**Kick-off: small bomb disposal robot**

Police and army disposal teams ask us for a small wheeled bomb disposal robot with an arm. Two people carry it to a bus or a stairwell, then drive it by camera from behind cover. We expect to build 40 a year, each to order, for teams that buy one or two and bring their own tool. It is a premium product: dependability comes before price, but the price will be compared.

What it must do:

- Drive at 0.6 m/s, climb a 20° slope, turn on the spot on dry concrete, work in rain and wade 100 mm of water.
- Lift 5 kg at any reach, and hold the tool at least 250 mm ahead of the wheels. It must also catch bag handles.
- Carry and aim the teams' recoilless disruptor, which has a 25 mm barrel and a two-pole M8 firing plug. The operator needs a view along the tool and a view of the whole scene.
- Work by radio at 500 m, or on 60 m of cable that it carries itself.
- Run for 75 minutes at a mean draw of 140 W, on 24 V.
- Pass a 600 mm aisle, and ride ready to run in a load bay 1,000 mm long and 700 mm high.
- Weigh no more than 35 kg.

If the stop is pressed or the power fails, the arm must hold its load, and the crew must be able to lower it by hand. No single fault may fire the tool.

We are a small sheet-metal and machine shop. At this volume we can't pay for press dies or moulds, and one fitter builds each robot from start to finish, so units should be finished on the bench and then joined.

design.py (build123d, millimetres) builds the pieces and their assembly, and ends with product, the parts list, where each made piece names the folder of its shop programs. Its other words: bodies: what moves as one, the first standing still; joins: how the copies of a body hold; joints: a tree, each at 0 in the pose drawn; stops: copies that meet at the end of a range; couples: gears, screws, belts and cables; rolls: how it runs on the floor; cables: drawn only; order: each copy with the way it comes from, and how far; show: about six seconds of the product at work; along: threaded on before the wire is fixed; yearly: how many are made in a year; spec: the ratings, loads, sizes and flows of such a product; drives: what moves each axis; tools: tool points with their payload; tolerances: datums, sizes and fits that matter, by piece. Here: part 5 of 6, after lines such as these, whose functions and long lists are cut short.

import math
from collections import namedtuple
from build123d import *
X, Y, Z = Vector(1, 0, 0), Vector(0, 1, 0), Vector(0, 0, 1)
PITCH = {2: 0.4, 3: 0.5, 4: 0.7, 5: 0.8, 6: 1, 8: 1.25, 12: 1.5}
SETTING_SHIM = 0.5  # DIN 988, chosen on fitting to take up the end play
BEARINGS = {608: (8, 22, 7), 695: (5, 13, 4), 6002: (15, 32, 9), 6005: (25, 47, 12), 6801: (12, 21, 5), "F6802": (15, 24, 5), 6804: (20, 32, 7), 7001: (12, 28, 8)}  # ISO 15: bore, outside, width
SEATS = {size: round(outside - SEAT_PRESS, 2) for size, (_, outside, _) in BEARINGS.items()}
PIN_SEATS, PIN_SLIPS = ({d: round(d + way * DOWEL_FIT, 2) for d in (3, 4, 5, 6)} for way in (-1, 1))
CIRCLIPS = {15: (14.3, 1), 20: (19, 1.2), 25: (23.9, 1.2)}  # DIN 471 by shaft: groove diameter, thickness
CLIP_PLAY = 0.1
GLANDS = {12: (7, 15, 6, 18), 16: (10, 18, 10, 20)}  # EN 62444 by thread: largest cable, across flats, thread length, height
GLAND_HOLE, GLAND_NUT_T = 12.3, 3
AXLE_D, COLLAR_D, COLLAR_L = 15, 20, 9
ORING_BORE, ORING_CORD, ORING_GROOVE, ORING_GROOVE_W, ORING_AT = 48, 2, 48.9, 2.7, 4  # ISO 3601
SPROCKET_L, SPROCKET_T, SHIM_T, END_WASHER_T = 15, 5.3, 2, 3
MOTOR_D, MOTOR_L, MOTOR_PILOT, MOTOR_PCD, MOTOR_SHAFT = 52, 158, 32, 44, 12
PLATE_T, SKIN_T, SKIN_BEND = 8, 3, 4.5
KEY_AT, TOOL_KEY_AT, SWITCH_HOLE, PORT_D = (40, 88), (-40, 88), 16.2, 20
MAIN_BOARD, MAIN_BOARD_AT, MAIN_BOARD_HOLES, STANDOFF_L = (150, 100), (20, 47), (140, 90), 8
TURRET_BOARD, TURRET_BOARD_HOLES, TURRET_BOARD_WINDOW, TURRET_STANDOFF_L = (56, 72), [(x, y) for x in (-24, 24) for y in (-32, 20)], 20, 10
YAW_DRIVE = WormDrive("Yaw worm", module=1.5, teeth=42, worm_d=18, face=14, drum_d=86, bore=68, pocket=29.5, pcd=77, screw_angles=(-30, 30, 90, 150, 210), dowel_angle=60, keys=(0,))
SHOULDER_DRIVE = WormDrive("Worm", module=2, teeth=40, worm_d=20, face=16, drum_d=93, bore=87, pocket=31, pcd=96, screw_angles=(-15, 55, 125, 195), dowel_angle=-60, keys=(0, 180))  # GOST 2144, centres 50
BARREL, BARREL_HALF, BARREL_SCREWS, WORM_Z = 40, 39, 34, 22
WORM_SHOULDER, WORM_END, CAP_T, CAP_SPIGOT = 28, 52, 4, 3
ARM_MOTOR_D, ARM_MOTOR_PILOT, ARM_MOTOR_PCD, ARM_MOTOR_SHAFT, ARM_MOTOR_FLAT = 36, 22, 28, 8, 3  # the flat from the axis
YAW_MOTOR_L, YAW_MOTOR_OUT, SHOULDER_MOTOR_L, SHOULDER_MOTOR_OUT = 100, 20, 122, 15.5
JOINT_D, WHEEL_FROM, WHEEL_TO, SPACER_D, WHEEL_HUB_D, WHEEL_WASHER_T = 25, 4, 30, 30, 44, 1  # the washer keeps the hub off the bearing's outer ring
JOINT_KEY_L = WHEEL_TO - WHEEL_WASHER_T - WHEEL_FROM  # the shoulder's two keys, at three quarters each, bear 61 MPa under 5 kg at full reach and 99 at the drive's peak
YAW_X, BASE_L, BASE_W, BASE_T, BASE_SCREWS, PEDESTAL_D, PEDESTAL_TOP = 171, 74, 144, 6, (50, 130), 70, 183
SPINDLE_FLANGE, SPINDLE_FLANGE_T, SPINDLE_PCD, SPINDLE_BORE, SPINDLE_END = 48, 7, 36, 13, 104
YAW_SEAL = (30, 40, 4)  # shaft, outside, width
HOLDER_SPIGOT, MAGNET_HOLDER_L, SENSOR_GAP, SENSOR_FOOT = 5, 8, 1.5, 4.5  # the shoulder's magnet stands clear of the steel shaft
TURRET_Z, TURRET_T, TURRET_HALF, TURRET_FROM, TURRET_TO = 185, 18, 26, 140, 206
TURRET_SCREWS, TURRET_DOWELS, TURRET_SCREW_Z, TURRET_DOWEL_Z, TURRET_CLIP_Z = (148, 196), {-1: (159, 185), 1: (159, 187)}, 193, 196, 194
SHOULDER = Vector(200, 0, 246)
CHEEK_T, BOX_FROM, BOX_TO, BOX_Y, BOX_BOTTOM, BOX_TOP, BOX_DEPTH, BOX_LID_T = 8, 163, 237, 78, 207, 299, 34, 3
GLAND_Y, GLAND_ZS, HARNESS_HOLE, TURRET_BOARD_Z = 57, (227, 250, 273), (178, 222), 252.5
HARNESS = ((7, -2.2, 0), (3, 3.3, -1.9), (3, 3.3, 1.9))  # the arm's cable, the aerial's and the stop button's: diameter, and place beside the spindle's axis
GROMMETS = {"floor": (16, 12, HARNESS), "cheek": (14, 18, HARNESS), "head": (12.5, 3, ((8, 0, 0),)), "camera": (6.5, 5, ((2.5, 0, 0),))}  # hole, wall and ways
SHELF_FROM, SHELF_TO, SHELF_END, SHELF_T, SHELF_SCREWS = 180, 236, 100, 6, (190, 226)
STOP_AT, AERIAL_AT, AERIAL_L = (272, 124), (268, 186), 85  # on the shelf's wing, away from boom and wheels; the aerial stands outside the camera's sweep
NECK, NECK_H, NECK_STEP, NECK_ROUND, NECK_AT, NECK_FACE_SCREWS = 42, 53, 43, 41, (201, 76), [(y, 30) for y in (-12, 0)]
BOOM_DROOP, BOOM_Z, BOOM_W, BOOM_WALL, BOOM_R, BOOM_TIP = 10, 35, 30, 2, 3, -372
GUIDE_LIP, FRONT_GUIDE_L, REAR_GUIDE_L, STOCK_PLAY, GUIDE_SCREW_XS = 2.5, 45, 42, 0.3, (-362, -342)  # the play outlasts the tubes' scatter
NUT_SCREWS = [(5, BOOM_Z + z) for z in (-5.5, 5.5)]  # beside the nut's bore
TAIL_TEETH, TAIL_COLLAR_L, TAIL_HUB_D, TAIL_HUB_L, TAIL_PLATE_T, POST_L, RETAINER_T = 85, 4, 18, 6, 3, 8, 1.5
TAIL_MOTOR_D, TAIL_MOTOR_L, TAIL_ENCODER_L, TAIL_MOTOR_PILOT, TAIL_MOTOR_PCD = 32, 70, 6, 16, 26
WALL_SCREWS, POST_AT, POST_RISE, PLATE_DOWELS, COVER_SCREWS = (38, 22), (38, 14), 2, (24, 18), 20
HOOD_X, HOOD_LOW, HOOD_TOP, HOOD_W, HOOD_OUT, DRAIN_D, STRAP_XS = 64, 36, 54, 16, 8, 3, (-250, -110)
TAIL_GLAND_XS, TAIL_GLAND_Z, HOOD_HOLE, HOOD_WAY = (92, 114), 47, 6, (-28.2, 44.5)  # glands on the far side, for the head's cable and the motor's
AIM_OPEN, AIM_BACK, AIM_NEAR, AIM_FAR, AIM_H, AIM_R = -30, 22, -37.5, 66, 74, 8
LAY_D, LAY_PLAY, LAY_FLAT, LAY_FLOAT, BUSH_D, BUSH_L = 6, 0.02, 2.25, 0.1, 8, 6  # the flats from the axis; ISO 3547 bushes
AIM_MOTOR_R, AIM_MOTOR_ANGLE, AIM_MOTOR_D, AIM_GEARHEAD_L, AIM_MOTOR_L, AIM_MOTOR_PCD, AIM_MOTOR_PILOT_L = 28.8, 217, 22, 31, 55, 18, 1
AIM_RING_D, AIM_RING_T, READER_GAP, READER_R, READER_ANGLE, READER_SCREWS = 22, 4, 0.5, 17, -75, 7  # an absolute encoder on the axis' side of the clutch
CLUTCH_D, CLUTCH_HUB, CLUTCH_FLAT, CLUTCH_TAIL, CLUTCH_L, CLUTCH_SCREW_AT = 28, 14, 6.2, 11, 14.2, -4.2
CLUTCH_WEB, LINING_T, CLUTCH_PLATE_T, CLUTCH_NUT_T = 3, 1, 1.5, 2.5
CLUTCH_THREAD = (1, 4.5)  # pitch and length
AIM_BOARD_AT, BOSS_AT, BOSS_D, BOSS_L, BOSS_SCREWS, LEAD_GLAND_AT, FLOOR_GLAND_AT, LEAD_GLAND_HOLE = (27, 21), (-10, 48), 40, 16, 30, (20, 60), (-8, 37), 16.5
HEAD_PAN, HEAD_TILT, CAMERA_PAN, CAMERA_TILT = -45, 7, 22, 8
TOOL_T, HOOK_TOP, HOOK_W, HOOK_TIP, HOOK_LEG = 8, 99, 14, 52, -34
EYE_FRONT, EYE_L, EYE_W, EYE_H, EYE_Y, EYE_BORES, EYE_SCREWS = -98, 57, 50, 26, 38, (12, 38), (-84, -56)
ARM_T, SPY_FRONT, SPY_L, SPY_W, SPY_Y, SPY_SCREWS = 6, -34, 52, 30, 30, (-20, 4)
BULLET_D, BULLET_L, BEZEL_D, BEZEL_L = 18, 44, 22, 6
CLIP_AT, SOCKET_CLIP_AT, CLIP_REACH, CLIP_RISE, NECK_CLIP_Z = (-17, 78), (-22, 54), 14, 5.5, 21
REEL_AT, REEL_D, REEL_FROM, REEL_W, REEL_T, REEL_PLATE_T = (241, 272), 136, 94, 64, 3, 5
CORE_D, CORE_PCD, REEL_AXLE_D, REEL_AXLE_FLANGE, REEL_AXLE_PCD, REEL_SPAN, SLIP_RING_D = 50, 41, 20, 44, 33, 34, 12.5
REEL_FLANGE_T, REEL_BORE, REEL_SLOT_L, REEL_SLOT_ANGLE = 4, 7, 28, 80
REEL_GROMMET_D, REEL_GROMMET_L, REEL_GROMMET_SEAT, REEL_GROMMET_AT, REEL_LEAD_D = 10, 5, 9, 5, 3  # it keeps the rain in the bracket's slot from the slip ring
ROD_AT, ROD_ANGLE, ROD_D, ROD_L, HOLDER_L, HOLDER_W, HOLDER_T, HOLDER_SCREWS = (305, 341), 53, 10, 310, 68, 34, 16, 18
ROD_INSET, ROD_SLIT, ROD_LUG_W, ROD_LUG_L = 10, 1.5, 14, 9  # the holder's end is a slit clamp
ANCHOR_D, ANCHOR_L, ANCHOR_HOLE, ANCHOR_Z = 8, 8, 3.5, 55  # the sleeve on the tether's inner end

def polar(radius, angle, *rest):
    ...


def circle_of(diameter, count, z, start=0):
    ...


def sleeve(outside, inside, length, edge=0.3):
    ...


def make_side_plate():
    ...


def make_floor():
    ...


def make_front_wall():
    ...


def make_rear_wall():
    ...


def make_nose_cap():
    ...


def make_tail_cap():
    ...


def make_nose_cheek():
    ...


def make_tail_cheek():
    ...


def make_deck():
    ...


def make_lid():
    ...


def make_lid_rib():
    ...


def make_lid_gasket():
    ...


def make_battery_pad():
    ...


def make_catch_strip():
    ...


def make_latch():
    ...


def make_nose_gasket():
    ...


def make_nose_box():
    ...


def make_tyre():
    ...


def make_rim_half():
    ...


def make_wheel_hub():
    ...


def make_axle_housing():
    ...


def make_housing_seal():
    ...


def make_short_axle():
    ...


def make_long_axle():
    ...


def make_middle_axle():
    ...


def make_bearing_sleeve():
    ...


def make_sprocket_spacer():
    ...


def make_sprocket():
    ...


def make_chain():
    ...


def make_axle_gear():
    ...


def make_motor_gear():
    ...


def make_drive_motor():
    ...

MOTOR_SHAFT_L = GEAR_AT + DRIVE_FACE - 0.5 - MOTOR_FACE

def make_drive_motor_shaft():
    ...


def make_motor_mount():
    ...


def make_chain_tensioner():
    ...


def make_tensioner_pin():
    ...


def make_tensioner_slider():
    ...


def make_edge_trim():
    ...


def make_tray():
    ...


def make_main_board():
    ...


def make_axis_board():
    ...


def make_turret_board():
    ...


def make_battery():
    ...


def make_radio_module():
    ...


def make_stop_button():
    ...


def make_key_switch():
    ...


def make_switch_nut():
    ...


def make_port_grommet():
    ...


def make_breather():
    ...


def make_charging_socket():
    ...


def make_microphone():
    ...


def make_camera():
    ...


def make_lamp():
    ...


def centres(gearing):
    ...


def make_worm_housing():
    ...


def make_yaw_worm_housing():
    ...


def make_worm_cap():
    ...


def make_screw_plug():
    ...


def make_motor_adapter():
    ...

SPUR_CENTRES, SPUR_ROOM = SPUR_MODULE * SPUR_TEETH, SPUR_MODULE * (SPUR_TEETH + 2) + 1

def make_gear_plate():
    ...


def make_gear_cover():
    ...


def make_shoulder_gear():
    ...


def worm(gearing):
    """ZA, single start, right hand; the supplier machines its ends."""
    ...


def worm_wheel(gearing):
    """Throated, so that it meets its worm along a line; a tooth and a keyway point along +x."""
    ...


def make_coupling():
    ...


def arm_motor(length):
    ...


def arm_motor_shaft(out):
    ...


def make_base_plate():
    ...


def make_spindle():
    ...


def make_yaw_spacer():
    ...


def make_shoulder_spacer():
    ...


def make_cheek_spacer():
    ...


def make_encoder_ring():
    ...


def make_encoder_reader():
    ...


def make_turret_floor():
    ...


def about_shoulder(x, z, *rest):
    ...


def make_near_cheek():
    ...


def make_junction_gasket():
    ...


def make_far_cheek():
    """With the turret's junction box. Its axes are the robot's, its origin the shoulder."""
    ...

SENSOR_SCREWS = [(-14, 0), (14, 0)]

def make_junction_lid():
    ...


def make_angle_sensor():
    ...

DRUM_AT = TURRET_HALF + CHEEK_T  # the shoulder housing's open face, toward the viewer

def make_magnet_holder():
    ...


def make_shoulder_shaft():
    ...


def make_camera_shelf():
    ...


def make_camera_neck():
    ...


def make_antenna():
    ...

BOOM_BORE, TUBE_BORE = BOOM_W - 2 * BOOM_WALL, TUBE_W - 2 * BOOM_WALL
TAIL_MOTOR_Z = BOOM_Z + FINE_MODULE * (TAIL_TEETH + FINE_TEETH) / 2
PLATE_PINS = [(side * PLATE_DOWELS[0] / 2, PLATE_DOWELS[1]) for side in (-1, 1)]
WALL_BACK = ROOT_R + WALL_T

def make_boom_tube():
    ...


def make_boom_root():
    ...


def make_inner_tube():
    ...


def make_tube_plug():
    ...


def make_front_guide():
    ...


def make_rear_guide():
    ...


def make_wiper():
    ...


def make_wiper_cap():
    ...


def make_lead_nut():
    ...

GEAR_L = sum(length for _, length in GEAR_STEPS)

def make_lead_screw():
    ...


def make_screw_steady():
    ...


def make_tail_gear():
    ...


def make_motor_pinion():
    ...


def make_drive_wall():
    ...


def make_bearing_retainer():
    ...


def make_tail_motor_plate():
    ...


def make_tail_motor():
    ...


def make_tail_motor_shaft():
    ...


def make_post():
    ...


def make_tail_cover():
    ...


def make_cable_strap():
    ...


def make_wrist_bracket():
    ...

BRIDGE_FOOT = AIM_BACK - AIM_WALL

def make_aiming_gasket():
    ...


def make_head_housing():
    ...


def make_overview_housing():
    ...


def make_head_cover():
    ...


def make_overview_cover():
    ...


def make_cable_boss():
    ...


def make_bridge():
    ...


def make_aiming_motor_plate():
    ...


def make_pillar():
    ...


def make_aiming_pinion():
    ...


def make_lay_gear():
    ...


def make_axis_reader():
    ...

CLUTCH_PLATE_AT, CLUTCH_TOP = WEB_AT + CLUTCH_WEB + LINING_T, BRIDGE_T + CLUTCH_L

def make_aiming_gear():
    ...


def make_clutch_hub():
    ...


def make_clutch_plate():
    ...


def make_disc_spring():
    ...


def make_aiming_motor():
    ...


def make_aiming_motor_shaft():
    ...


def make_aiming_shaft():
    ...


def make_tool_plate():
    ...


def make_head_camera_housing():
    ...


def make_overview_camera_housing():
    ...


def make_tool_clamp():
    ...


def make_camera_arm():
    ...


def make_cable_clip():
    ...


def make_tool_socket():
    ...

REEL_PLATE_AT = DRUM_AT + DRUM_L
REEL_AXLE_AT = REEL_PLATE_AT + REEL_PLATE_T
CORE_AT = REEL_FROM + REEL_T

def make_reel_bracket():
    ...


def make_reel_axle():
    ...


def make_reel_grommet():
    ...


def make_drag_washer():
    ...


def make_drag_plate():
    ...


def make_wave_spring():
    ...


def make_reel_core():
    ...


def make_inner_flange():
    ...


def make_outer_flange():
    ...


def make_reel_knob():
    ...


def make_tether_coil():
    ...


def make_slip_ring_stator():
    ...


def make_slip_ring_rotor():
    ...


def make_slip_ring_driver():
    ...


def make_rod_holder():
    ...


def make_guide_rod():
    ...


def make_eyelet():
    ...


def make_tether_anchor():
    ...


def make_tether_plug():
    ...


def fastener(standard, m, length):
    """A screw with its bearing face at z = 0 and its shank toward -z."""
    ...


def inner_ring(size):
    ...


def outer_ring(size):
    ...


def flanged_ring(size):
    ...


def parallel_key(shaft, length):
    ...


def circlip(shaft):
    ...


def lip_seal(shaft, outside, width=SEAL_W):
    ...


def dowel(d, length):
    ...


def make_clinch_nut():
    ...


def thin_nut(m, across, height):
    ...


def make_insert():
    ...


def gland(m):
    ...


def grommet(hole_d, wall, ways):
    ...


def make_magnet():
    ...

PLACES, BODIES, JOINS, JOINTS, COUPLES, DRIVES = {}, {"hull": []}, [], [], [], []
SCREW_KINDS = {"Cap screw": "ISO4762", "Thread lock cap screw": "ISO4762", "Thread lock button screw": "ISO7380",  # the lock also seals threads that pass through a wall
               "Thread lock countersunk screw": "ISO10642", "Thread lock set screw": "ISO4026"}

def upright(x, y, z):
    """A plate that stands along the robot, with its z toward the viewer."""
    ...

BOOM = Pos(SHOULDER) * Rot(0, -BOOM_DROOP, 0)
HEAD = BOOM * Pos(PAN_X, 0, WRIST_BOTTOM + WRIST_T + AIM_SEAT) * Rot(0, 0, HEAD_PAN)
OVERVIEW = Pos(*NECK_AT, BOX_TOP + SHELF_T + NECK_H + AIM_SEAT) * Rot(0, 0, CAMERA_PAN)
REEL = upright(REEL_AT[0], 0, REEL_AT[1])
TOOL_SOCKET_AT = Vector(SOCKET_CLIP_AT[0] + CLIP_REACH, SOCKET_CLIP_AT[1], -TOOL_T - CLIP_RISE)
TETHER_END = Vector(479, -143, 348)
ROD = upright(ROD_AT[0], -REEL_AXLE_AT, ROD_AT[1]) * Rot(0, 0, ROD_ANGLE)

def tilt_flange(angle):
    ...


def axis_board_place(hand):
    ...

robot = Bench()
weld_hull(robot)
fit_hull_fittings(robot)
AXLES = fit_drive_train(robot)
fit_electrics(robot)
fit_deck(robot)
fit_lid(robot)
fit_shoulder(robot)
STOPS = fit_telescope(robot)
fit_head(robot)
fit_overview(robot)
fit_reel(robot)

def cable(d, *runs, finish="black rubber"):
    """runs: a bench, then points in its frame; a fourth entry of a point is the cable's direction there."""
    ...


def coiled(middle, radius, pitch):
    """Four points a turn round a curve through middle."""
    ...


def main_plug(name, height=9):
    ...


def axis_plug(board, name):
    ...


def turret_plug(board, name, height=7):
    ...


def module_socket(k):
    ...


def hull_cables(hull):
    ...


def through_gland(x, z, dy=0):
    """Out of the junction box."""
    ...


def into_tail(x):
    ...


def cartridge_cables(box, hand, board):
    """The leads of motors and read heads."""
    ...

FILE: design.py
def arm_cables(hull):
    turret, boom, tube = hull.at(body="turret"), hull.at(BOOM, "boom"), hull.at(BOOM, "inner tube")
    board = turret.at(upright(SHOULDER.X, BOX_Y + BOX_LID_T - TURRET_STANDOFF_L, TURRET_BOARD_Z))
    head, overview, reel = hull.at(HEAD, "head box"), hull.at(OVERVIEW, "overview box"), hull.at(REEL, "reel")
    tool, camera = head.at(tilt_flange(HEAD_TILT), "tool holder"), overview.at(tilt_flange(CAMERA_TILT), "overview camera")
    boards = {box: box.at(axis_board_place(hand)) for box, hand in ((head, 1), (overview, -1))}
    (hole_x, hole_z), (low, middle, high) = HARNESS_HOLE, GLAND_ZS

    def up_the_spindle(k):
        _, dx, dy = HARNESS[k]
        return [(hull, (112, 19 + dx + dy, 142), (120 - dx, 12 + dy, 104), (142, 4 + dy, 76 - dx), (YAW_X + dx, dy, SPINDLE_END - 4, Z)),
                (turret, (YAW_X + dx, dy, TURRET_Z + TURRET_T + 1.5, Z), (hole_x + dx, TURRET_HALF, hole_z - dy, Y), (hole_x + dx, 44.5, hole_z - dy, Y))]

    def into_floor(dy):
        return [(-FLOOR_GLAND_AT[0], FLOOR_GLAND_AT[1] + dy, z, Z) for z in (-GLANDS[16][3], GLANDS[16][2])]

    def round_the_turret(dz):
        clip = [(TURRET_FROM - CLIP_RISE, y, TURRET_CLIP_Z + CLIP_REACH + dz, -Y) for y in (6, -6)]
        return [(129, 40, 214 + dz), *clip, (136, -45, 199 + dz), (175, -82, 195 + dz), (225, -85, 195 + dz, X), (296, -86, 196 + dz), (316 - dz, -80, 222), (315 - dz, -73, 268, Z)]

    def tool_lead(start, angle, plug):
        """Round the stem's front edge, through its clip, and in a loop to the gland on the head's back."""
        u, v = polar(1.6, angle)
        clip = [(CLIP_AT[0] + dx, CLIP_AT[1] - CLIP_REACH + u, CLIP_RISE + v, X) for dx in (-6, 6)]
        gland_ = [(AIM_BACK + x, LEAD_GLAND_AT[0] + 1.5 * u, LEAD_GLAND_AT[1] + 1.5 * v, -X) for x in (GLANDS[16][3], -GLANDS[16][2])]
        return cable(2.5, (tool, *start, (-43 - v, 63 + 2 * u, -4, Z), *clip, (-1, 67 + u, 14 + v)),
                     (head, (30, 46 + u, 126 + v), (70 + v, 29 + u, 120), (84 + v, 21 + u, 87), *gland_, (0, 20 + u, 59 + v), (-9, 22 + u, 47 + v), (-15 + v, 23 + u, 34), (-16 + v, 28 + u, 18)),
                     axis_plug(boards[head], plug), finish="white rubber")
    motor_x, motor_y, motor_top = SHOULDER.X + centres(SHOULDER_DRIVE) + SPUR_CENTRES, -DRUM_AT - WORM_Z, SHOULDER.Z - BARREL_HALF + CAP_SPIGOT + SHOULDER_MOTOR_L
    slot = [(REEL_AT[0] + x, y, REEL_AT[1] + z) for x, z, y in (polar(REEL_SLOT_L - 1, REEL_SLOT_ANGLE, 1 - REEL_PLATE_AT), polar(16, REEL_SLOT_ANGLE, -REEL_PLATE_AT - 2), polar(6, REEL_SLOT_ANGLE, -REEL_PLATE_AT - 2))]
    neck_clip = [(NECK_AT[0] - NECK / 2 - CLIP_RISE, NECK_AT[1] + 11 + dy, BOX_TOP + SHELF_T + NECK_CLIP_Z - CLIP_REACH, Y) for dy in (-6, 6)]
    boss = [(x, *BOSS_AT, -X) for x in (AIM_BACK + BOSS_L + GLANDS[12][3], BRIDGE_FOOT)]  # it passes over the wrist's block and the boom at every pan
    cables = [
        cable(HARNESS[0][0], (hull, main_plug("arm", 16)), *up_the_spindle(0), turret_plug(board, "harness", 16)),
        cable(HARNESS[1][0], (hull, module_socket(1), (-7, -46, 156), (6, -30, 168, X + Y), (50, -4, 166), (88, 14, 161, X)), *up_the_spindle(1),
              (turret, (194, 50, 227), (215, 47, 238), (219, 50, 264), *through_gland(BOX_TO, high, -1.7), (272, 68, 269), (284, 110, 258), (274, 166, 264), (*AERIAL_AT, BOX_TOP + SHELF_T - 11, Z))),
        cable(HARNESS[2][0], (hull, main_plug("stop"), (102, 66, 156), (110, 44, 155)), *up_the_spindle(2),
              (turret, (194, 52, 222), (218, 50, 235), (222, 54, 262), *through_gland(BOX_TO, high, 1.7), (268, 72, 268), (271, 100, 256), (272, 118, 259), (*STOP_AT, BOX_TOP + SHELF_T - 30, Z))),
        cable(2.5, (turret, (SHOULDER.X + 9, 58, SHOULDER.Z), (218, 55, 241)), turret_plug(board, "sensor")),
        cable(5, turret_plug(board, "shoulder"), (turret, (187, 51, 272), (186, 50, 244), *through_gland(BOX_FROM, low), *round_the_turret(-1.4), (324, -64, 306), (motor_x + 16, motor_y, motor_top - 6, -X))),
        cable(REEL_LEAD_D, turret_plug(board, "reel"), (turret, (180, 54, 244), *through_gland(BOX_FROM, middle), (130, 54, 240), *round_the_turret(2.6), (298, -77, 300), (262, -76, 307), *slot,
                                              (REEL_AT[0], -REEL_AXLE_AT - REEL_GROMMET_AT, REEL_AT[1], -Y), (REEL_AT[0], -CORE_AT - REEL_SPAN + 12, REEL_AT[1], -Y))),
        # Two free loops, each gripped by a gland at both ends, cross the shoulder; they are at least 50 longer than its range asks at a radius of three diameters
        cable(4, turret_plug(board, "telescope"), (turret, (213, 52, 276), (214, 48, 246), (219, 54, 230), *through_gland(BOX_TO, low), (318, 79, 229), (336, 90, 254)),
              (boom, (137, 90, 16), (122, 72, 41), *into_tail(TAIL_GLAND_XS[1]), (120, 13, 48), (123, 7.8, TAIL_MOTOR_Z - 7.8))),
        cable(5.5, turret_plug(board, "head"), (turret, (219, 54, 272), (205, 51, 274), (204, 53, 260), *through_gland(BOX_TO, middle), (297, 74, 247), (312, 88, 265)),
              (boom, (116, 91, 25), (105, 77, 44), *into_tail(TAIL_GLAND_XS[0]), (88, 4, 41.8), (78, -11, 41.8), (65, -23, 43.8), (HOOD_X - HOOD_W / 2, *HOOD_WAY, -X), (30, -29, 53), (0, -29, 60), (-30, -29, 53),
               *coiled([(-62, -31, 38), (-120, -31, 23), (-174, -32, 23), (-226, -31, 37), (-256, -31, 43), (-282, -40, 27), (-302, -52, 4), (-326, -50, 8), (-347, -42, 34)], 8, 6.5)),  # the coil begins outside the drum's sweep
              (tube, (-366, -50, 60), (-392, -69, 71)), (head, *boss, (4, -4, 49), (-6, 9, 46.5), (-14, 17, 36), (-18, 17, 22)), axis_plug(boards[head], "bus")),
        cable(4, turret_plug(board, "overview"), (turret, (181, 54, 266), *through_gland(BOX_FROM, high), (130, 56, 288), (146, 56, 310), *neck_clip, (171, 134, 312), (188, 156, 310), (209, 144, 310), (202, 121, 320)),
              (overview, *into_floor(-1.7), (12, 34, 18), (19, 34, 17)), axis_plug(boards[overview], "bus")),
        cable(2.5, (camera, (SPY_FRONT + BULLET_L, SPY_Y, -ARM_T - SPY_W / 2, X), (SPY_FRONT + SPY_L + 2, SPY_Y, -ARM_T - SPY_W / 2, X)), (overview, (46, 84, 40), (42, 74, -14), (22, 52, -34), *into_floor(2.5), (12, 30, 18), (17, 22, 18)), axis_plug(boards[overview], "camera")),
        *[tool_lead([(EYE_FRONT + BULLET_L, EYE_Y, -TOOL_T - bore, X), (EYE_FRONT + EYE_L + 2, EYE_Y, -TOOL_T - bore, X), (-31, EYE_Y + 10, -TOOL_T - bore + 2), (-37, 59, -10 - bore / 2)], angle, "camera") for bore, angle in zip(EYE_BORES, (210, 90))],
        tool_lead([(*(TOOL_SOCKET_AT + 12 * Y), Y), (-18, 77, -16), (-35, 72, -15)], -30, "tool"),
        *cartridge_cables(head, 1, boards[head]), *cartridge_cables(overview, -1, boards[overview])]
    rod, axis, back = turret.at(ROD), HOLDER_L - ROD_INSET, -HOLDER_W / 2
    return cables + [
        cable(3, (reel, (0, 0, CORE_AT + REEL_SPAN + 9.3, Z), (0, 6, CORE_AT + ANCHOR_Z, Y), (0, CORE_D / 2, CORE_AT + ANCHOR_Z, Y))),
        cable(3, (turret.at(REEL), (*polar(REEL_D / 2 - 2, 62), REEL_AXLE_AT + axis)), (rod, (back - 9, 8.5, axis, 0.1 * X - Y), (back - 6.4, 3.1, axis, X - Y), (back, 0.5, axis, X), (back + ROD_L, 0, axis, X)),
              (turret, (497, -143, 578), (505, -143, 540), (498, -143, 470), (486, -143, 390), (*TETHER_END, -Z)))]


# Rails, all from the battery (25.6 V, 9 Ah) through a 30 A fuse on the main board:
#   drives  25.6 V 20 A, through the relay, which closes once a resistor has charged the rail; the arm's share goes on through a MOSFET and an 8 A fuse
#   logic   25.6 V 1.5 A, through a 3 A fuse and the key switch; from it 12 V 2 A (modules, cameras, lamps, the arm's controllers and encoders) and 5 V 1 A
#   run     25.6 V 1 A, from the key switch through the stop button; it feeds the relay's coil, both wheel brakes and the tool key; the robot fires standing, with no current in the brakes
# The stop button cuts the drives twice, by the relay and by a gate that puts the wheel and yaw bridges to sleep and opens the arm's MOSFET; all three brakes close.
# The controller reads the run and drives rails, so it finds a welded contact, and restarts only on a new command.
# Main board:     left and right wheel motors with brakes and encoders (a bridge each, limited to 12 A; one brake switch); yaw motor with encoder (bridge, 2.2 A);
#                 yaw read head; stop button; key switch; tool key; nose lamp; radio, video and tether modules; each by its own cable and keyed plug
# Tool output:    behind the tool key and a 1 A fuse, a short-proof 5 V converter gives an igniter 1.2 to 1.9 A for 20 ms through a ballast (2.9 A into a short), and takes 0.75 A at most;
#                 a guard controller works the converter's switch and the two-pole arm relay, the main controller the fire switch, and key, converter, relay and fire switch are read back;
#                 at rest the pair is shorted and cut off from the robot
# Arm harness:    16 ways, up the spindle to the turret board: drives rail (two 5 A contacts a pole), 12 V, lamp, RS-485, two cameras, the tether's two pairs, the tool's pair;
#                 beside it the aerial's coax and the stop button's pair, both unbroken to the shelf
# Turret board:   shoulder motor with encoder and brake (4 A, two contacts a lead), angle sensor, telescope motor with encoder (2.4 A); a socket each for head, overview box (both fused, 1.5 A) and slip ring
# Head board:     by the coiled cable; pan and tilt motors (0.33 A each, which is 11 N m) with the read heads of their axes, camera, lamp, tool socket
# Overview board: pan and tilt motors (0.33 A each) with their read heads, camera
# The microphone goes to the video module, which sends the chosen camera and the sound to the aerial and to the tether modem; the charging socket goes to the battery's own port.
# Contacts are crimped first, drawn through spindle and glands, and then clicked into their housings.
# Yaw, shoulder and the aiming axes are read absolutely, the last behind their clutches, so a slip loses neither zero nor limits. The telescope is homed on its stop by motor current.
# On the tether, the controller counts the way driven and halts at 70 m; past the reel's last turn the anchor takes the wheels' 250 N.
CABLES = hull_cables(robot) + arm_cables(robot)


def made(material, finish):
    return {"material": material, "finish": finish}


def bought(name, material, finish, grams, *threads, **words):
    return {"bought": name, "material": material, "finish": finish, "grams": grams, **({"threads": list(threads)} if threads else {}), **words}


def thread(d, start, way, length, male=False, pitch=None):
    return {"male": male, "d": d, "pitch": pitch or PITCH[d], "from": list(start), "to": list(Vector(start) + way * length)}


ALLOY, SHEET, ACETAL = "aluminium 6061-T6", "aluminium 5052-H32", "acetal (POM)"
SHAFT_STEEL, GEAR_STEEL, CASE_STEEL = "alloy steel 42CrMo4", "steel C45", "case-hardening steel 16MnCr5"
ORANGE, BLACK, BRIGHT = "#ff8c05 paint", "#17171a paint", "aluminium"
MADE = {
    **{name: made(SHEET, BLACK) for name in ("Side plate", "Floor", "Front wall", "Rear wall", "Nose cap", "Tail cap", "Nose cheek", "Tail cheek", "Lid")},
    "Lid rib": made("aluminium 6063-T6", BLACK),
    **{name: made(ALLOY, BLACK) for name in ("Deck", "Rim half", "Wheel hub", "Axle housing")},
    **{name: made(ALLOY, ORANGE) for name in ("Base plate", "Worm housing", "Yaw worm housing", "Worm cap", "Motor adapter", "Gear plate", "Gear cover", "Turret floor", "Near cheek", "Far cheek", "Camera shelf", "Camera neck", "Boom tube", "Boom root", "Drive wall",
                                              "Head housing", "Overview housing", "Head cover", "Overview cover", "Cable boss", "Tool plate", "Head camera housing", "Overview camera housing", "Camera arm", "Rod holder")},
    **{name: made(SHEET, ORANGE) for name in ("Junction lid", "Reel bracket", "Inner flange", "Outer flange")},
    **{name: made(ALLOY, BRIGHT) for name in ("Motor mount", "Tail motor plate", "Wrist bracket", "Bridge", "Aiming motor plate", "Magnet holder", "Tube plug", "Tool clamp", "Reel core", "Reel knob")},
    **{name: made(SHAFT_STEEL, "steel") for name in ("Short axle", "Long axle", "Middle axle", "Spindle", "Shoulder shaft", "Clutch hub")},
    **{name: made(CASE_STEEL, "steel") for name in ("Axle gear", "Motor gear", "Aiming gear", "Aiming pinion", "Lay gear", "Motor pinion")},
    **{name: made(GEAR_STEEL, "steel") for name in ("Tail gear", "Shoulder gear", "Coupling", "Bearing sleeve", "Sprocket spacer")},
    **{name: made("stainless steel 303", "stainless steel") for name in ("Yaw spacer", "Shoulder spacer", "Cheek spacer", "Aiming shaft", "Pillar", "Reel axle", "Tensioner pin")},
    **{name: made("stainless steel 304", "stainless steel") for name in ("Catch strip", "Inner tube", "Bearing retainer", "Tensioner slider", "Clutch plate", "Drag plate")},
    **{name: made(ACETAL, "white plastic") for name in ("Chain tensioner", "Front guide", "Rear guide")},
    **{name: made("foam", "black foam") for name in ("Lid gasket", "Nose gasket", "Junction gasket", "Aiming gasket", "Battery pad")},
    **{name: made("FR4", "green") for name in ("Main board", "Turret board", "Axis board")},
    "Screw steady": made("phosphor bronze", "bronze"), "Wiper": made("rubber EPDM", "black rubber"), "Wiper cap": made("PA12", BLACK),
    "Tray": made(SHEET, BRIGHT), "Drag washer": made("felt", "grey felt"), "Slip ring driver": made("rubber EPDM", "black rubber"),
    "Nose box": made("PA12", "#3c3c3a paint"), "Tail cover": made("PA12", ORANGE)}
MADE["Clutch hub"]["threads"] = [thread(CLUTCH_HUB, (0, 0, CLUTCH_TOP), -Z, CLUTCH_THREAD[1], True, CLUTCH_THREAD[0])]

DRIVE_MOTOR = "planetary gear motor 52 mm, 24 V 120 W, 43:1, 75 rpm, 11.5 N m, with encoder, suppression and 0.5 N m spring brake"
YAW_MOTOR = "planetary gear motor 36 mm, 24 V 20 W, 51:1, 110 rpm, 1.5 N m, with encoder and suppression"
SHOULDER_MOTOR = "planetary gear motor 36 mm, 24 V 70 W, 100:1, 67 rpm, 6 N m, 400 N side load, IP65, with encoder, suppression and 0.1 N m spring brake with hand release"
TELESCOPE_MOTOR = "DC motor 32 x 70 mm, 24 V 30 W, 3000 rpm, 90 mN m, sealed, with encoder and suppression"
AIMING_MOTOR = "planetary gear motor 22 x 55 mm, 24 V 4 W, 196:1, 30 rpm, 0.9 N m at 0.24 A, 2.5 N m for moments, with suppression"
LEAD_SCREW, SLIP_RING = "lead screw Tr12x3 with machined ends and square bronze nut", "capsule slip ring 12.5 mm, 6 ways"
ARM_MOTOR_THREADS = [thread(3, p, Z, 7) for p in circle_of(ARM_MOTOR_PCD, 4, 0)]
BOUGHT = {
    "Tyre": bought("lugged balloon tyre 178 x 110 for a 70 mm rim, with foam insert", "rubber", "#202022 rubber", 560),
    "Sprocket": bought("sprocket 06B-1, 15 teeth, bore 15, keyway 5, 15 long", GEAR_STEEL, "steel", 85),
    "Chain": bought("roller chain 06B-1, simplex, 60 pitches", "steel", "grey steel", 234),
    "Drive motor": bought(DRIVE_MOTOR, "steel", "grey steel", 1750, *[thread(5, p, -Z, 10) for p in circle_of(MOTOR_PCD, 4, 0, 45)]),
    "Drive motor shaft": bought(DRIVE_MOTOR, "steel", "steel", 40, thread(4, (0, 0, MOTOR_SHAFT_L), -Z, 12)),
    "Yaw motor": bought(YAW_MOTOR, "steel", "black paint", 430, *ARM_MOTOR_THREADS), "Yaw motor shaft": bought(YAW_MOTOR, "steel", "steel", 10),
    "Shoulder motor": bought(SHOULDER_MOTOR, "steel", ORANGE, 650, *ARM_MOTOR_THREADS), "Shoulder motor shaft": bought(SHOULDER_MOTOR, "steel", "steel", 10),
    "Telescope motor": bought(TELESCOPE_MOTOR, "steel", "grey steel", 330, *[thread(3, p, Z, 6) for p in circle_of(TAIL_MOTOR_PCD, 4, 0, 45)]), "Telescope motor shaft": bought(TELESCOPE_MOTOR, "steel", "steel", 3),
    "Aiming motor": bought(AIMING_MOTOR, "steel", "grey steel", 125, *[thread(2, p, Z, 4) for p in circle_of(AIM_MOTOR_PCD, 4, 0)]), "Aiming motor shaft": bought(AIMING_MOTOR, "steel", "steel", 3),
    "Lead screw": bought(LEAD_SCREW, "steel", "steel", 250, thread(8, (0, 0, WALL_BACK + GEAR_L - 1), Z, 6.5, True)),
    "Lead nut": bought(LEAD_SCREW, "bronze", "bronze", 48, *[thread(3, (x, side * (TUBE_BORE - STOCK_PLAY) / 2, z), -side * Y, 3) for x, z in NUT_SCREWS for side in (-1, 1)]),
    "Latch": bought("toggle latch 60 x 20 with wire bail, stainless, 500 N", "stainless steel", "stainless steel", 21),
    "Battery": bought("LiFePO4 battery pack 25.6 V 9 Ah, 8S3P, sleeved, with protection board and thermistor", "PVC", "blue plastic", 2400),
    "Command radio": bought("radio modem module 12 V 2 W with aerial socket", "aluminium", "aluminium", 70),
    "Video transmitter": bought("video and sound transmitter module with camera switch, line output and diplexer, 12 V 4 W", "aluminium", "aluminium", 70),
    "Tether modem": bought("tether line modem module for two pairs, with video and sound line driver, 12 V 2 W", "aluminium", "aluminium", 60),
    "Stop button": bought("emergency stop button 16 mm, 1 NC, 3 A, IP67, with a potted back and lead", "PA6", "red plastic", 25, thread(16, (0, 0, 0), -Z, 12, True, 1)),
    "Key switch": bought("key switch 16 mm, IP67, 3 A", "zinc", "chrome", 35, thread(16, (0, 0, 0), -Z, 12, True, 1)),
    "Switch nut": bought("ring nut M16x1", "brass", "nickel", 5, thread(16, (0, 0, 0), Z, 4, False, 1)),
    "Breather": bought("membrane breather vent M12x1.5", "stainless steel", "stainless steel", 15, thread(12, (0, 0, 0), -Z, 8, True)),
    "Charging socket": bought("charging socket M12x1.5 with cap, IP67, 5 A", "PA6", "dark grey plastic", 15, thread(12, (0, 0, 0), -Z, 8, True)),
    "Microphone": bought("sealed electret microphone 9.7 mm", "aluminium", "black plastic", 1),
    "Camera": bought("sealed bullet video camera 18 mm, 12 V 1 W", "aluminium", "black plastic", 35),
    "Lamp": bought("sealed LED lamp 18 mm, 12 V 2 W", "aluminium", "grey plastic", 25),
    "Antenna": bought("flexible quarter-wave whip antenna with M12x1.5 base and coaxial lead, IP67", "TPU", "black plastic", 25, thread(12, (0, 0, 0), -Z, 11, True)),
    "Encoder ring": bought("magnetised encoder ring 36 x 25 x 8, absolute track", "steel", "blackened steel", 30),
    "Encoder reader": bought("absolute encoder read head, 5 V", "PBT", "black plastic", 8),
    "Angle sensor": bought("absolute magnetic angle encoder 18 mm, 5 V", "aluminium", "aluminium", 20, *[thread(3, (*p, 0), Z, SENSOR_FOOT) for p in SENSOR_SCREWS]),
    "Slip ring stator": bought(SLIP_RING, "PC", "black plastic", 6), "Slip ring rotor": bought(SLIP_RING, "PC", "black plastic", 2),
    "Tether coil": bought("tether cable 3 mm, two twisted pairs with an aramid braid, 1200 N, 75 m", "TPU", "#303236 rubber", 850),
    "Tether plug": bought("sealed cable plug 9 mm, 4 poles", "brass", "dark grey plastic", 8),
    "Guide rod": bought("glass fibre tube 10 x 6, 310 long", "glass fibre", "#cfc6a4 plastic", 30),
    "Eyelet": bought("polished ceramic trumpet eyelet, bore 4, flare R7.5, spigot 5.9", "ceramic", "#cfc6a4 plastic", 2),
    "Tether anchor": bought("crimp stop sleeve 8 x 8 for a 3 mm aramid-braided cable, 800 N", "copper", "nickel", 3),
    "Cable strap": bought("cable tie 6 mm", "PA6", "black plastic", 2, flexible=True),
    "Cable clip": bought("P-clip DIN 3016, 8 x 12, stainless", "stainless steel", "stainless steel", 5),
    "Cable gland": bought("nickel brass cable gland M12x1.5 with O-ring, for one cable of 3 to 7", "brass", "nickel", 14, thread(12, (0, 0, 0), -Z, GLANDS[12][2], True)),
    "Lead gland": bought("nickel brass cable gland M16x1.5, long thread, with O-ring and a multi-hole insert", "brass", "nickel", 22, thread(16, (0, 0, 0), -Z, GLANDS[16][2], True, 1.5)),
    "Gland nut": bought("gland lock nut M16x1.5", "brass", "nickel", 3, thread(16, (0, 0, 0), Z, 3, False, 1.5)),
    "Small gland nut": bought("gland lock nut M12x1.5", "brass", "nickel", 2, thread(12, (0, 0, 0), Z, GLAND_NUT_T)),
    "Twin gland": bought("nickel brass cable gland M12x1.5 with O-ring and an insert for two cables of 3", "brass", "nickel", 14, thread(12, (0, 0, 0), -Z, GLANDS[12][2], True)),
    "Port grommet": bought(f"blind grommet for a hole of {PORT_D} in {SKIN_T} mm sheet, EPDM", "rubber EPDM", "black rubber", 2),
    "Reel grommet": bought(f"sealing grommet {REEL_GROMMET_D} x {REEL_GROMMET_L}, bored {REEL_LEAD_D}, EPDM", "rubber EPDM", "black rubber", 0.5),
    "Screw plug": bought("screw plug M12x1.5 with O-ring", "brass", "nickel", 7, thread(12, (0, 0, 0), -Z, 5, True)),
    "Tool socket": bought("sealed cable socket M8, 2 poles, 3 A", "TPU", "black plastic", 5),
    "Edge trim": bought("edge trim U 5 x 4.5 for 2 mm sheet, 200 long, EPDM", "rubber EPDM", "black rubber", 5),
    "Clutch lining": bought("sintered bronze clutch friction washer 28 x 14.2 x 1, friction 0.3", "bronze", "bronze", 3),
    "Lay bush": bought(f"wrapped composite bush {LAY_D} x {BUSH_D} x {BUSH_L}", "mild steel strip with sintered bronze and PTFE lining", "tin-plated steel", 1),
    "Axis ring": bought("magnetised encoder ring 22 x 15 x 4, absolute track", "steel", "blackened steel", 6),
    "Axis reader": bought("absolute encoder read head for a 22 mm ring, 5 V, clocked output", "PBT", "black plastic", 2),
    "Disc spring": bought("disc spring DIN 2093 C 28, 28 x 14.2 x 0.8, free height 1.8, 801 N at 1.05", "spring steel", "blackened spring steel", 3),
    "Thread lock clutch nut": bought("thin lock nut M14x1, 17 across flats", "steel", "zinc steel", 2, thread(CLUTCH_HUB, (0, 0, 0), Z, CLUTCH_NUT_T, False, 1)),
    "Wave spring": bought("wave spring washer 24 x 31 x 0.35, free height 3.5, 45 N at 2.15", "stainless spring steel 301", "stainless steel", 1),
    **{g.name: bought(f"case-hardened and ground worm shaft, module {g.module}, one start, pitch diameter {g.worm_d}, with machined ends", "hardened steel, 60 HRC", "ground steel", grams) for g, grams in ((YAW_DRIVE, 110), (SHOULDER_DRIVE, 125))},
    **{f"{g.name} wheel": bought(f"throated worm wheel, module {g.module}, {g.teeth} teeth, CuSn12Ni2, hub {WHEEL_HUB_D}, bore 25 with {len(g.keys)} x keyway 8", "bronze", "bronze", grams) for g, grams in ((YAW_DRIVE, 350), (SHOULDER_DRIVE, 570))},
    "Yaw seal": bought("rotary shaft seal 30 x 40 x 4, type VC, NBR", "rubber NBR", "black rubber", 4),
    "Axle seal": bought("rotary shaft seal 20 x 32 x 7, type AS, NBR", "rubber NBR", "black rubber", 7),
    "Shoulder seal": bought("rotary shaft seal 30 x 40 x 7, type AS, NBR", "rubber NBR", "black rubber", 8),
    "Axle shim": bought("shim ring DIN 988 15 x 21 x 2", "steel", "steel", 3),
    "Wheel washer": bought("shim ring DIN 988 25 x 35 x 1", "steel", "steel", 4), "Joint shim": bought("shim ring DIN 988 25 x 35 x 0.5", "steel", "steel", 2), "Worm shim": bought("shim ring DIN 988 20 x 28 x 0.5", "steel", "steel", 1),

    "Bonded seal": bought("self-centring bonded seal M5, 9 x 1, stainless with a nitrile lip", "stainless steel", "stainless steel", 0.3),
    "End washer": bought("thick shaft end washer 6.4 x 20 x 3", "stainless steel", "blackened steel", 7), "Motor washer": bought("large washer 4.3 x 16 x 1.5", "steel", "zinc steel", 2),
    "Post": bought("aluminium spacer 6 x 3.2 x 8", "aluminium", "aluminium", 1),
    **{f"Circlip {d}": bought(f"shaft circlip DIN 471 {d} x {t}, groove {groove} x {t + CLIP_PLAY:g}", "spring steel", "blackened spring steel", 2 if d > 15 else 1, flexible=True) for d, (groove, t) in CIRCLIPS.items()},
    **{f"{kind.title()} grommet": bought(f"{'split sealing' if len(ways) > 1 else 'cable'} grommet {d} x {wall}, bored {' and '.join(str(way) for way, *_ in ways)}, EPDM", "rubber EPDM", "black rubber", 2)
       for kind, (d, wall, ways) in GROMMETS.items()},
    "Housing seal": {"bought": f"ORING {ORING_BORE}x{ORING_CORD}"}, "Sealing washer": {"bought": "NYLON M3"},
    "Clinch nut": {"bought": "CLINCH M3"}, "Standoff": {"bought": f"STANDOFF M3x{STANDOFF_L}"}, "Long standoff": {"bought": f"STANDOFF M3x{TURRET_STANDOFF_L}"}, "Insert": {"bought": "INSERT M4x8"}, "Thread lock thin nut": {"bought": "ISO4035 M8"}, "Sensor magnet": {"bought": "MAGNET 6x3"}}  # the magnet is poled across its diameter
for piece in PLACES:
    kind, _, size = piece.rpartition(" ")
    if kind in SCREW_KINDS:
        BOUGHT[piece] = {"bought": f"{SCREW_KINDS[kind]} {size}", "finish": "stainless steel"}
    elif kind == "Thread lock painted screw":
        BOUGHT[piece] = {"bought": f"ISO10642 {size}", "finish": ORANGE}
    elif kind == "Dowel":
        BOUGHT[piece] = {"bought": f"hardened dowel pin {size.replace('x', ' m6 x ')}, steel, ISO 8734", "material": "hardened steel, 60 HRC", "finish": "ground steel"}
    elif kind == "Key":
        BOUGHT.setdefault(piece, {"bought": f"round-ended feather key {size}, DIN 6885", "material": GEAR_STEEL, "finish": "bright steel"})
    elif piece.startswith("Bearing 7001"):
        BOUGHT[piece] = bought("angular contact ball bearing 7001 AC, 12 x 28 x 8", "bearing steel 100Cr6", "steel", 10)
    elif piece.startswith("Bearing F6802"):
        BOUGHT[piece] = bought("flanged ball bearing F6802 ZZ, 15 x 24 x 5", "bearing steel 100Cr6", "steel", 4)
    elif piece.startswith("Bearing") and size == "ring":
        BOUGHT[piece] = {"bought": f"BEARING {piece.split()[1]}"}  # sealed both sides


def dowelled(face, register, dowels, d=PIN_SLIPS[4]):
    return {"general": "ISO 2768-mK", "datums": [face, register], "features": [{"at": list(at), "d": d, "size": "H7", "position": 0.02} for at in dowels]}


TOLERANCES = {
    "Drive wall": dowelled([WALL_BACK, 0, TAIL_MOTOR_Z], [WALL_BACK - 3, SEATS[608] / 2, BOOM_Z], [(WALL_BACK - 3, y, TAIL_MOTOR_Z + z) for y, z in PLATE_PINS], PIN_SEATS[3]),
    "Tail motor plate": dowelled([0, PLATE_DOWELS[1], 0], [TAIL_MOTOR_PILOT / 2, 0, TAIL_PLATE_T / 2], [(*p, TAIL_PLATE_T / 2) for p in PLATE_PINS], PIN_SLIPS[3]),
    "Turret floor": dowelled([0, 20, SPINDLE_FLANGE_T - 1], [0, SPINDLE_FLANGE / 2, 3], [(x - YAW_X, side * (TURRET_HALF - 3), TURRET_DOWEL_Z - TURRET_Z) for side in (-1, 1) for x in TURRET_DOWELS[side]], PIN_SEATS[4]),
    "Near cheek": dowelled([0, -30, 0], [0, 20, 4], [about_shoulder(x, TURRET_DOWEL_Z, 3) for x in TURRET_DOWELS[-1]]),
    "Far cheek": dowelled([0, TURRET_HALF, -30], [0, TURRET_HALF + 8, SEATS[6005] / 2], [Vector(x, TURRET_HALF + 3, TURRET_DOWEL_Z) - SHOULDER for x in TURRET_DOWELS[1]])}


def copies(name, piece):
    return [place * piece for place in PLACES[name]]


if __name__ == "__main__":
    assembly = Compound(children=[
        *copies("Floor", make_floor()),  # Floor
        *copies("Front wall", make_front_wall()),  # Front wall
        *copies("Rear wall", make_rear_wall()),  # Rear wall
        *copies("Nose cheek", make_nose_cheek()),  # Nose cheek
        *copies("Nose cap", make_nose_cap()),  # Nose cap
        *copies("Tail cheek", make_tail_cheek()),  # Tail cheek
        *copies("Tail cap", make_tail_cap()),  # Tail cap
        *copies("Side plate", make_side_plate()),  # Side plate
        *copies("Stop button", make_stop_button()),  # Stop button
        *copies("Switch nut", make_switch_nut()),  # Switch nut
        *copies("Key switch", make_key_switch()),  # Key switch
        *copies("Port grommet", make_port_grommet()),  # Port grommet
        *copies("Nose box", make_nose_box()),  # Nose box
        *copies("Insert", make_insert()),  # Insert
        *copies("Nose gasket", make_nose_gasket()),  # Nose gasket
        *copies("Lamp", make_lamp()),  # Lamp
        *copies("Microphone", make_microphone()),  # Microphone
        *copies("Axle housing", make_axle_housing()),  # Axle housing
        *copies("Housing seal", make_housing_seal()),  # Housing seal
        *copies("Bearing sleeve", make_bearing_sleeve()),  # Bearing sleeve
        *copies("Axle seal", lip_seal(COLLAR_D, 32)),  # Axle seal
        *copies("Middle axle", make_middle_axle()),  # Middle axle
        *copies("Axle shim", sleeve(21, AXLE_D + 0.1, SHIM_T, 0)),  # Axle shim
        *copies("Sprocket", make_sprocket()),  # Sprocket
        *copies("Axle gear", make_axle_gear()),  # Axle gear
        *copies("End washer", sleeve(20, 6.4, END_WASHER_T, 0)),  # End washer
        *copies("Short axle", make_short_axle()),  # Short axle
        *copies("Chain tensioner", make_chain_tensioner()),  # Chain tensioner
        *copies("Tensioner slider", make_tensioner_slider()),  # Tensioner slider
        *copies("Tensioner pin", make_tensioner_pin()),  # Tensioner pin
        *copies("Long axle", make_long_axle()),  # Long axle
        *copies("Sprocket spacer", make_sprocket_spacer()),  # Sprocket spacer
        *copies("Motor mount", make_motor_mount()),  # Motor mount
        *copies("Drive motor", make_drive_motor()),  # Drive motor
        *copies("Drive motor shaft", make_drive_motor_shaft()),  # Drive motor shaft
        *copies("Motor gear", make_motor_gear()),  # Motor gear
        *copies("Motor washer", sleeve(16, 4.3, 1.5, 0)),  # Motor washer
        *copies("Bonded seal", sleeve(9, 5, 1, 0)),  # Bonded seal
        *copies("Chain", make_chain()),  # Chain
        *copies("Tray", make_tray()),  # Tray
        *copies("Edge trim", make_edge_trim()),  # Edge trim
        *copies("Standoff", sleeve(4.2, 3, STANDOFF_L, 0)),  # Standoff
        *copies("Long standoff", sleeve(4.2, 3, TURRET_STANDOFF_L, 0)),  # Long standoff
        *copies("Clinch nut", make_clinch_nut()),  # Clinch nut
        *copies("Command radio", make_radio_module()),  # Command radio
        *copies("Video transmitter", make_radio_module()),  # Video transmitter
        *copies("Tether modem", make_radio_module()),  # Tether modem
        *copies("Main board", make_main_board()),  # Main board
        *copies("Battery", make_battery()),  # Battery
        *copies("Deck", make_deck()),  # Deck
        *copies("Base plate", make_base_plate()),  # Base plate
        *copies("Breather", make_breather()),  # Breather
        *copies("Charging socket", make_charging_socket()),  # Charging socket
        *copies("Spindle", make_spindle()),  # Spindle
        *copies("Yaw seal", lip_seal(*YAW_SEAL)),  # Yaw seal
        *copies("Yaw spacer", make_yaw_spacer()),  # Yaw spacer
        *copies("Joint shim", sleeve(35, JOINT_D + 0.1, SETTING_SHIM, 0)),  # Joint shim
        *copies("Wheel washer", sleeve(35, JOINT_D + 0.1, WHEEL_WASHER_T, 0)),  # Wheel washer
        *copies("Yaw worm wheel", worm_wheel(YAW_DRIVE)),  # Yaw worm wheel
        *copies("Worm wheel", worm_wheel(SHOULDER_DRIVE)),  # Worm wheel
        *copies("Worm housing", make_worm_housing()),  # Worm housing
        *copies("Yaw worm housing", make_yaw_worm_housing()),  # Yaw worm housing
        *copies("Yaw worm", worm(YAW_DRIVE)),  # Yaw worm
        *copies("Worm", worm(SHOULDER_DRIVE)),  # Worm
        *copies("Worm shim", sleeve(27.9, 20, SETTING_SHIM, 0)),  # Worm shim
        *copies("Worm cap", make_worm_cap()),  # Worm cap
        *copies("Screw plug", make_screw_plug()),  # Screw plug
        *copies("Coupling", make_coupling()),  # Coupling
        *copies("Motor adapter", make_motor_adapter()),  # Motor adapter
        *copies("Yaw motor", arm_motor(YAW_MOTOR_L)),  # Yaw motor
        *copies("Yaw motor shaft", arm_motor_shaft(YAW_MOTOR_OUT)),  # Yaw motor shaft
        *copies("Encoder ring", make_encoder_ring()),  # Encoder ring
        *copies("Encoder reader", make_encoder_reader()),  # Encoder reader
        *copies("Turret floor", make_turret_floor()),  # Turret floor
        *copies("Cable clip", make_cable_clip()),  # Cable clip
        *copies("Floor grommet", grommet(*GROMMETS["floor"])),  # Floor grommet
        *copies("Lid", make_lid()),  # Lid
        *copies("Lid rib", make_lid_rib()),  # Lid rib
        *copies("Lid gasket", make_lid_gasket()),  # Lid gasket
        *copies("Battery pad", make_battery_pad()),  # Battery pad
        *copies("Latch", make_latch()),  # Latch
        *copies("Catch strip", make_catch_strip()),  # Catch strip
        *copies("Far cheek", make_far_cheek()),  # Far cheek
        *copies("Cheek grommet", grommet(*GROMMETS["cheek"])),  # Cheek grommet
        *copies("Boom root", make_boom_root()),  # Boom root
        *copies("Boom tube", make_boom_tube()),  # Boom tube
        *copies("Cable strap", make_cable_strap()),  # Cable strap
        *copies("Shoulder shaft", make_shoulder_shaft()),  # Shoulder shaft
        *copies("Magnet holder", make_magnet_holder()),  # Magnet holder
        *copies("Sensor magnet", make_magnet()),  # Sensor magnet
        *copies("Cheek spacer", make_cheek_spacer()),  # Cheek spacer
        *copies("Shoulder spacer", make_shoulder_spacer()),  # Shoulder spacer
        *copies("Near cheek", make_near_cheek()),  # Near cheek
        *copies("Shoulder seal", lip_seal(SPACER_D, 40)),  # Shoulder seal
        *copies("Gear plate", make_gear_plate()),  # Gear plate
        *copies("Shoulder motor shaft", arm_motor_shaft(SHOULDER_MOTOR_OUT)),  # Shoulder motor shaft
        *copies("Shoulder motor", arm_motor(SHOULDER_MOTOR_L)),  # Shoulder motor
        *copies("Shoulder gear", make_shoulder_gear()),  # Shoulder gear
        *copies("Gear cover", make_gear_cover()),  # Gear cover
        *copies("Cable gland", gland(12)),  # Cable gland
        *copies("Lead gland", gland(16)),  # Lead gland
        *copies("Gland nut", thin_nut(16, 19, 3)),  # Gland nut
        *copies("Twin gland", gland(12)),  # Twin gland
        *copies("Small gland nut", thin_nut(12, 15, GLAND_NUT_T)),  # Small gland nut
        *copies("Antenna", make_antenna()),  # Antenna
        *copies("Junction lid", make_junction_lid()),  # Junction lid
        *copies("Turret board", make_turret_board()),  # Turret board
        *copies("Axis board", make_axis_board()),  # Axis board
        *copies("Angle sensor", make_angle_sensor()),  # Angle sensor
        *copies("Sealing washer", sleeve(7, 3.2, 0.5, 0)),  # Sealing washer
        *copies("Junction gasket", make_junction_gasket()),  # Junction gasket
        *copies("Drive wall", make_drive_wall()),  # Drive wall
        *copies("Bearing retainer", make_bearing_retainer()),  # Bearing retainer
        *copies("Lead screw", make_lead_screw()),  # Lead screw
        *copies("Lead nut", make_lead_nut()),  # Lead nut
        *copies("Screw steady", make_screw_steady()),  # Screw steady
        *copies("Tail gear", make_tail_gear()),  # Tail gear
        *copies("Thread lock thin nut", thin_nut(8, 13, 4)),  # Thread lock thin nut
        *copies("Inner tube", make_inner_tube()),  # Inner tube
        *copies("Rear guide", make_rear_guide()),  # Rear guide
        *copies("Post", make_post()),  # Post
        *copies("Tail motor plate", make_tail_motor_plate()),  # Tail motor plate
        *copies("Telescope motor", make_tail_motor()),  # Telescope motor
        *copies("Telescope motor shaft", make_tail_motor_shaft()),  # Telescope motor shaft
        *copies("Tail cover", make_tail_cover()),  # Tail cover
        *copies("Front guide", make_front_guide()),  # Front guide
        *copies("Wiper", make_wiper()),  # Wiper
        *copies("Wiper cap", make_wiper_cap()),  # Wiper cap
        *copies("Tube plug", make_tube_plug()),  # Tube plug
        *copies("Wrist bracket", make_wrist_bracket()),  # Wrist bracket
        *copies("Head housing", make_head_housing()),  # Head housing
        *copies("Head grommet", grommet(*GROMMETS["head"])),  # Head grommet
        *copies("Camera grommet", grommet(*GROMMETS["camera"])),  # Camera grommet
        *copies("Aiming gear", make_aiming_gear()),  # Aiming gear
        *copies("Bridge", make_bridge()),  # Bridge
        *copies("Aiming motor plate", make_aiming_motor_plate()),  # Aiming motor plate
        *copies("Pillar", make_pillar()),  # Pillar
        *copies("Lay gear", make_lay_gear()),  # Lay gear
        *copies("Lay bush", sleeve(BUSH_D, LAY_D, BUSH_L, 0.2)),  # Lay bush
        *copies("Motor pinion", make_motor_pinion()),  # Motor pinion
        *copies("Axis ring", sleeve(AIM_RING_D, BEARINGS["F6802"][0] + 0.05, AIM_RING_T)),  # Axis ring
        *copies("Axis reader", make_axis_reader()),  # Axis reader
        *copies("Clutch hub", make_clutch_hub()),  # Clutch hub
        *copies("Clutch lining", sleeve(CLUTCH_D, CLUTCH_HUB + 0.2, LINING_T, 0)),  # Clutch lining
        *copies("Clutch plate", make_clutch_plate()),  # Clutch plate
        *copies("Disc spring", make_disc_spring()),  # Disc spring
        *copies("Thread lock clutch nut", thin_nut(CLUTCH_HUB, 17, CLUTCH_NUT_T)),  # Thread lock clutch nut
        *copies("Aiming motor", make_aiming_motor()),  # Aiming motor
        *copies("Aiming motor shaft", make_aiming_motor_shaft()),  # Aiming motor shaft
        *copies("Aiming pinion", make_aiming_pinion()),  # Aiming pinion
        *copies("Aiming shaft", make_aiming_shaft()),  # Aiming shaft
        *copies("Head cover", make_head_cover()),  # Head cover
        *copies("Aiming gasket", make_aiming_gasket()),  # Aiming gasket
        *copies("Cable boss", make_cable_boss()),  # Cable boss
        *copies("Tool plate", make_tool_plate()),  # Tool plate
        *copies("Head camera housing", make_head_camera_housing()),  # Head camera housing
        *copies("Camera", make_camera()),  # Camera
        *copies("Tool clamp", make_tool_clamp()),  # Tool clamp
        *copies("Tool socket", make_tool_socket()),  # Tool socket
        *copies("Overview housing", make_overview_housing()),  # Overview housing
        *copies("Overview cover", make_overview_cover()),  # Overview cover
        *copies("Camera arm", make_camera_arm()),  # Camera arm
        *copies("Overview camera housing", make_overview_camera_housing()),  # Overview camera housing
        *copies("Camera neck", make_camera_neck()),  # Camera neck
        *copies("Camera shelf", make_camera_shelf()),  # Camera shelf
        *copies("Reel bracket", make_reel_bracket()),  # Reel bracket
        *copies("Reel axle", make_reel_axle()),  # Reel axle
        *copies("Reel grommet", make_reel_grommet()),  # Reel grommet
        *copies("Drag washer", make_drag_washer()),  # Drag washer
        *copies("Drag plate", make_drag_plate()),  # Drag plate
        *copies("Wave spring", make_wave_spring()),  # Wave spring
        *copies("Rod holder", make_rod_holder()),  # Rod holder
        *copies("Guide rod", make_guide_rod()),  # Guide rod
        *copies("Eyelet", make_eyelet()),  # Eyelet
        *copies("Tether anchor", make_tether_anchor()),  # Tether anchor
        *copies("Reel core", make_reel_core()),  # Reel core
        *copies("Inner flange", make_inner_flange()),  # Inner flange
        *copies("Slip ring stator", make_slip_ring_stator()),  # Slip ring stator
        *copies("Slip ring rotor", make_slip_ring_rotor()),  # Slip ring rotor
        *copies("Slip ring driver", make_slip_ring_driver()),  # Slip ring driver
        *copies("Outer flange", make_outer_flange()),  # Outer flange
        *copies("Reel knob", make_reel_knob()),  # Reel knob
        *copies("Tether coil", make_tether_coil()),  # Tether coil
        *copies("Tether plug", make_tether_plug()),  # Tether plug
        *copies("Wheel hub", make_wheel_hub()),  # Wheel hub
        *copies("Rim half", make_rim_half()),  # Rim half
        *copies("Tyre", make_tyre()),  # Tyre
        *copies("Bearing 6002 inner ring", inner_ring(6002)),  # Bearing 6002 inner ring
        *copies("Bearing 6002 outer ring", outer_ring(6002)),  # Bearing 6002 outer ring
        *copies("Bearing 6005 inner ring", inner_ring(6005)),  # Bearing 6005 inner ring
        *copies("Bearing 6005 outer ring", outer_ring(6005)),  # Bearing 6005 outer ring
        *copies("Bearing 608 inner ring", inner_ring(608)),  # Bearing 608 inner ring
        *copies("Bearing 608 outer ring", outer_ring(608)),  # Bearing 608 outer ring
        *copies("Bearing 695 inner ring", inner_ring(695)),  # Bearing 695 inner ring
        *copies("Bearing 695 outer ring", outer_ring(695)),  # Bearing 695 outer ring
        *copies("Bearing F6802 inner ring", inner_ring("F6802")),  # Bearing F6802 inner ring
        *copies("Bearing F6802 outer ring", flanged_ring("F6802")),  # Bearing F6802 outer ring
        *copies("Bearing 6801 inner ring", inner_ring(6801)),  # Bearing 6801 inner ring
        *copies("Bearing 6801 outer ring", outer_ring(6801)),  # Bearing 6801 outer ring
        *copies("Bearing 6804 inner ring", inner_ring(6804)),  # Bearing 6804 inner ring
        *copies("Bearing 6804 outer ring", outer_ring(6804)),  # Bearing 6804 outer ring
        *copies("Bearing 7001 inner ring", inner_ring(7001)),  # Bearing 7001 inner ring
        *copies("Bearing 7001 outer ring", outer_ring(7001)),  # Bearing 7001 outer ring
        *copies("Cap screw M4x30", fastener("ISO4762", 4, 30)),  # Cap screw M4x30
        *copies("Circlip 15", circlip(15)),  # Circlip 15
        *copies("Circlip 20", circlip(20)),  # Circlip 20
        *copies("Circlip 25", circlip(25)),  # Circlip 25
        *copies("Dowel 3x12", dowel(3, 12)),  # Dowel 3x12
        *copies("Dowel 3x20", dowel(3, 20)),  # Dowel 3x20
        *copies("Dowel 3x8", dowel(3, 8)),  # Dowel 3x8
        *copies("Dowel 4x10", dowel(4, 10)),  # Dowel 4x10
        *copies("Dowel 5x14", dowel(5, 14)),  # Dowel 5x14
        *copies("Dowel 5x16", dowel(5, 16)),  # Dowel 5x16
        *copies("Dowel 5x20", dowel(5, 20)),  # Dowel 5x20
        *copies("Dowel 6x24", dowel(6, 24)),  # Dowel 6x24
        *copies("Key 5x5x12", parallel_key(15, 12)),  # Key 5x5x12
        *copies("Key 5x5x16", parallel_key(15, 16)),  # Key 5x5x16
        *copies("Key 5x5x45", parallel_key(15, 45)),  # Key 5x5x45
        *copies("Key 8x7x25", parallel_key(25, JOINT_KEY_L)),  # Key 8x7x25
        *copies("Key 8x7x40", parallel_key(25, 40)),  # Key 8x7x40
        *copies("Thread lock button screw M3x10", fastener("ISO7380", 3, 10)),  # Thread lock button screw M3x10
        *copies("Thread lock button screw M3x12", fastener("ISO7380", 3, 12)),  # Thread lock button screw M3x12
        *copies("Thread lock button screw M3x25", fastener("ISO7380", 3, 25)),  # Thread lock button screw M3x25
        *copies("Thread lock button screw M3x4", fastener("ISO7380", 3, 4)),  # Thread lock button screw M3x4
        *copies("Thread lock button screw M3x5", fastener("ISO7380", 3, 5)),  # Thread lock button screw M3x5
        *copies("Thread lock button screw M3x6", fastener("ISO7380", 3, 6)),  # Thread lock button screw M3x6
        *copies("Thread lock button screw M3x8", fastener("ISO7380", 3, 8)),  # Thread lock button screw M3x8
        *copies("Thread lock button screw M4x10", fastener("ISO7380", 4, 10)),  # Thread lock button screw M4x10
        *copies("Thread lock button screw M4x14", fastener("ISO7380", 4, 14)),  # Thread lock button screw M4x14
        *copies("Thread lock button screw M4x16", fastener("ISO7380", 4, 16)),  # Thread lock button screw M4x16
        *copies("Thread lock button screw M4x6", fastener("ISO7380", 4, 6)),  # Thread lock button screw M4x6
        *copies("Thread lock button screw M5x10", fastener("ISO7380", 5, 10)),  # Thread lock button screw M5x10
        *copies("Thread lock button screw M5x12", fastener("ISO7380", 5, 12)),  # Thread lock button screw M5x12
        *copies("Thread lock button screw M5x14", fastener("ISO7380", 5, 14)),  # Thread lock button screw M5x14
        *copies("Thread lock button screw M5x16", fastener("ISO7380", 5, 16)),  # Thread lock button screw M5x16
        *copies("Thread lock button screw M6x12", fastener("ISO7380", 6, 12)),  # Thread lock button screw M6x12
        *copies("Thread lock button screw M6x14", fastener("ISO7380", 6, 14)),  # Thread lock button screw M6x14
        *copies("Thread lock button screw M6x16", fastener("ISO7380", 6, 16)),  # Thread lock button screw M6x16
        *copies("Thread lock cap screw M2x16", fastener("ISO4762", 2, 16)),  # Thread lock cap screw M2x16
        *copies("Thread lock cap screw M2x8", fastener("ISO4762", 2, 8)),  # Thread lock cap screw M2x8
        *copies("Thread lock cap screw M3x12", fastener("ISO4762", 3, 12)),  # Thread lock cap screw M3x12
        *copies("Thread lock cap screw M3x16", fastener("ISO4762", 3, 16)),  # Thread lock cap screw M3x16
        *copies("Thread lock cap screw M3x30", fastener("ISO4762", 3, 30)),  # Thread lock cap screw M3x30
        *copies("Thread lock cap screw M3x40", fastener("ISO4762", 3, 40)),  # Thread lock cap screw M3x40
        *copies("Thread lock cap screw M4x12", fastener("ISO4762", 4, 12)),  # Thread lock cap screw M4x12
        *copies("Thread lock cap screw M4x14", fastener("ISO4762", 4, 14)),  # Thread lock cap screw M4x14
        *copies("Thread lock cap screw M4x16", fastener("ISO4762", 4, 16)),  # Thread lock cap screw M4x16
        *copies("Thread lock cap screw M4x20", fastener("ISO4762", 4, 20)),  # Thread lock cap screw M4x20
        *copies("Thread lock cap screw M4x50", fastener("ISO4762", 4, 50)),  # Thread lock cap screw M4x50
        *copies("Thread lock cap screw M5x12", fastener("ISO4762", 5, 12)),  # Thread lock cap screw M5x12
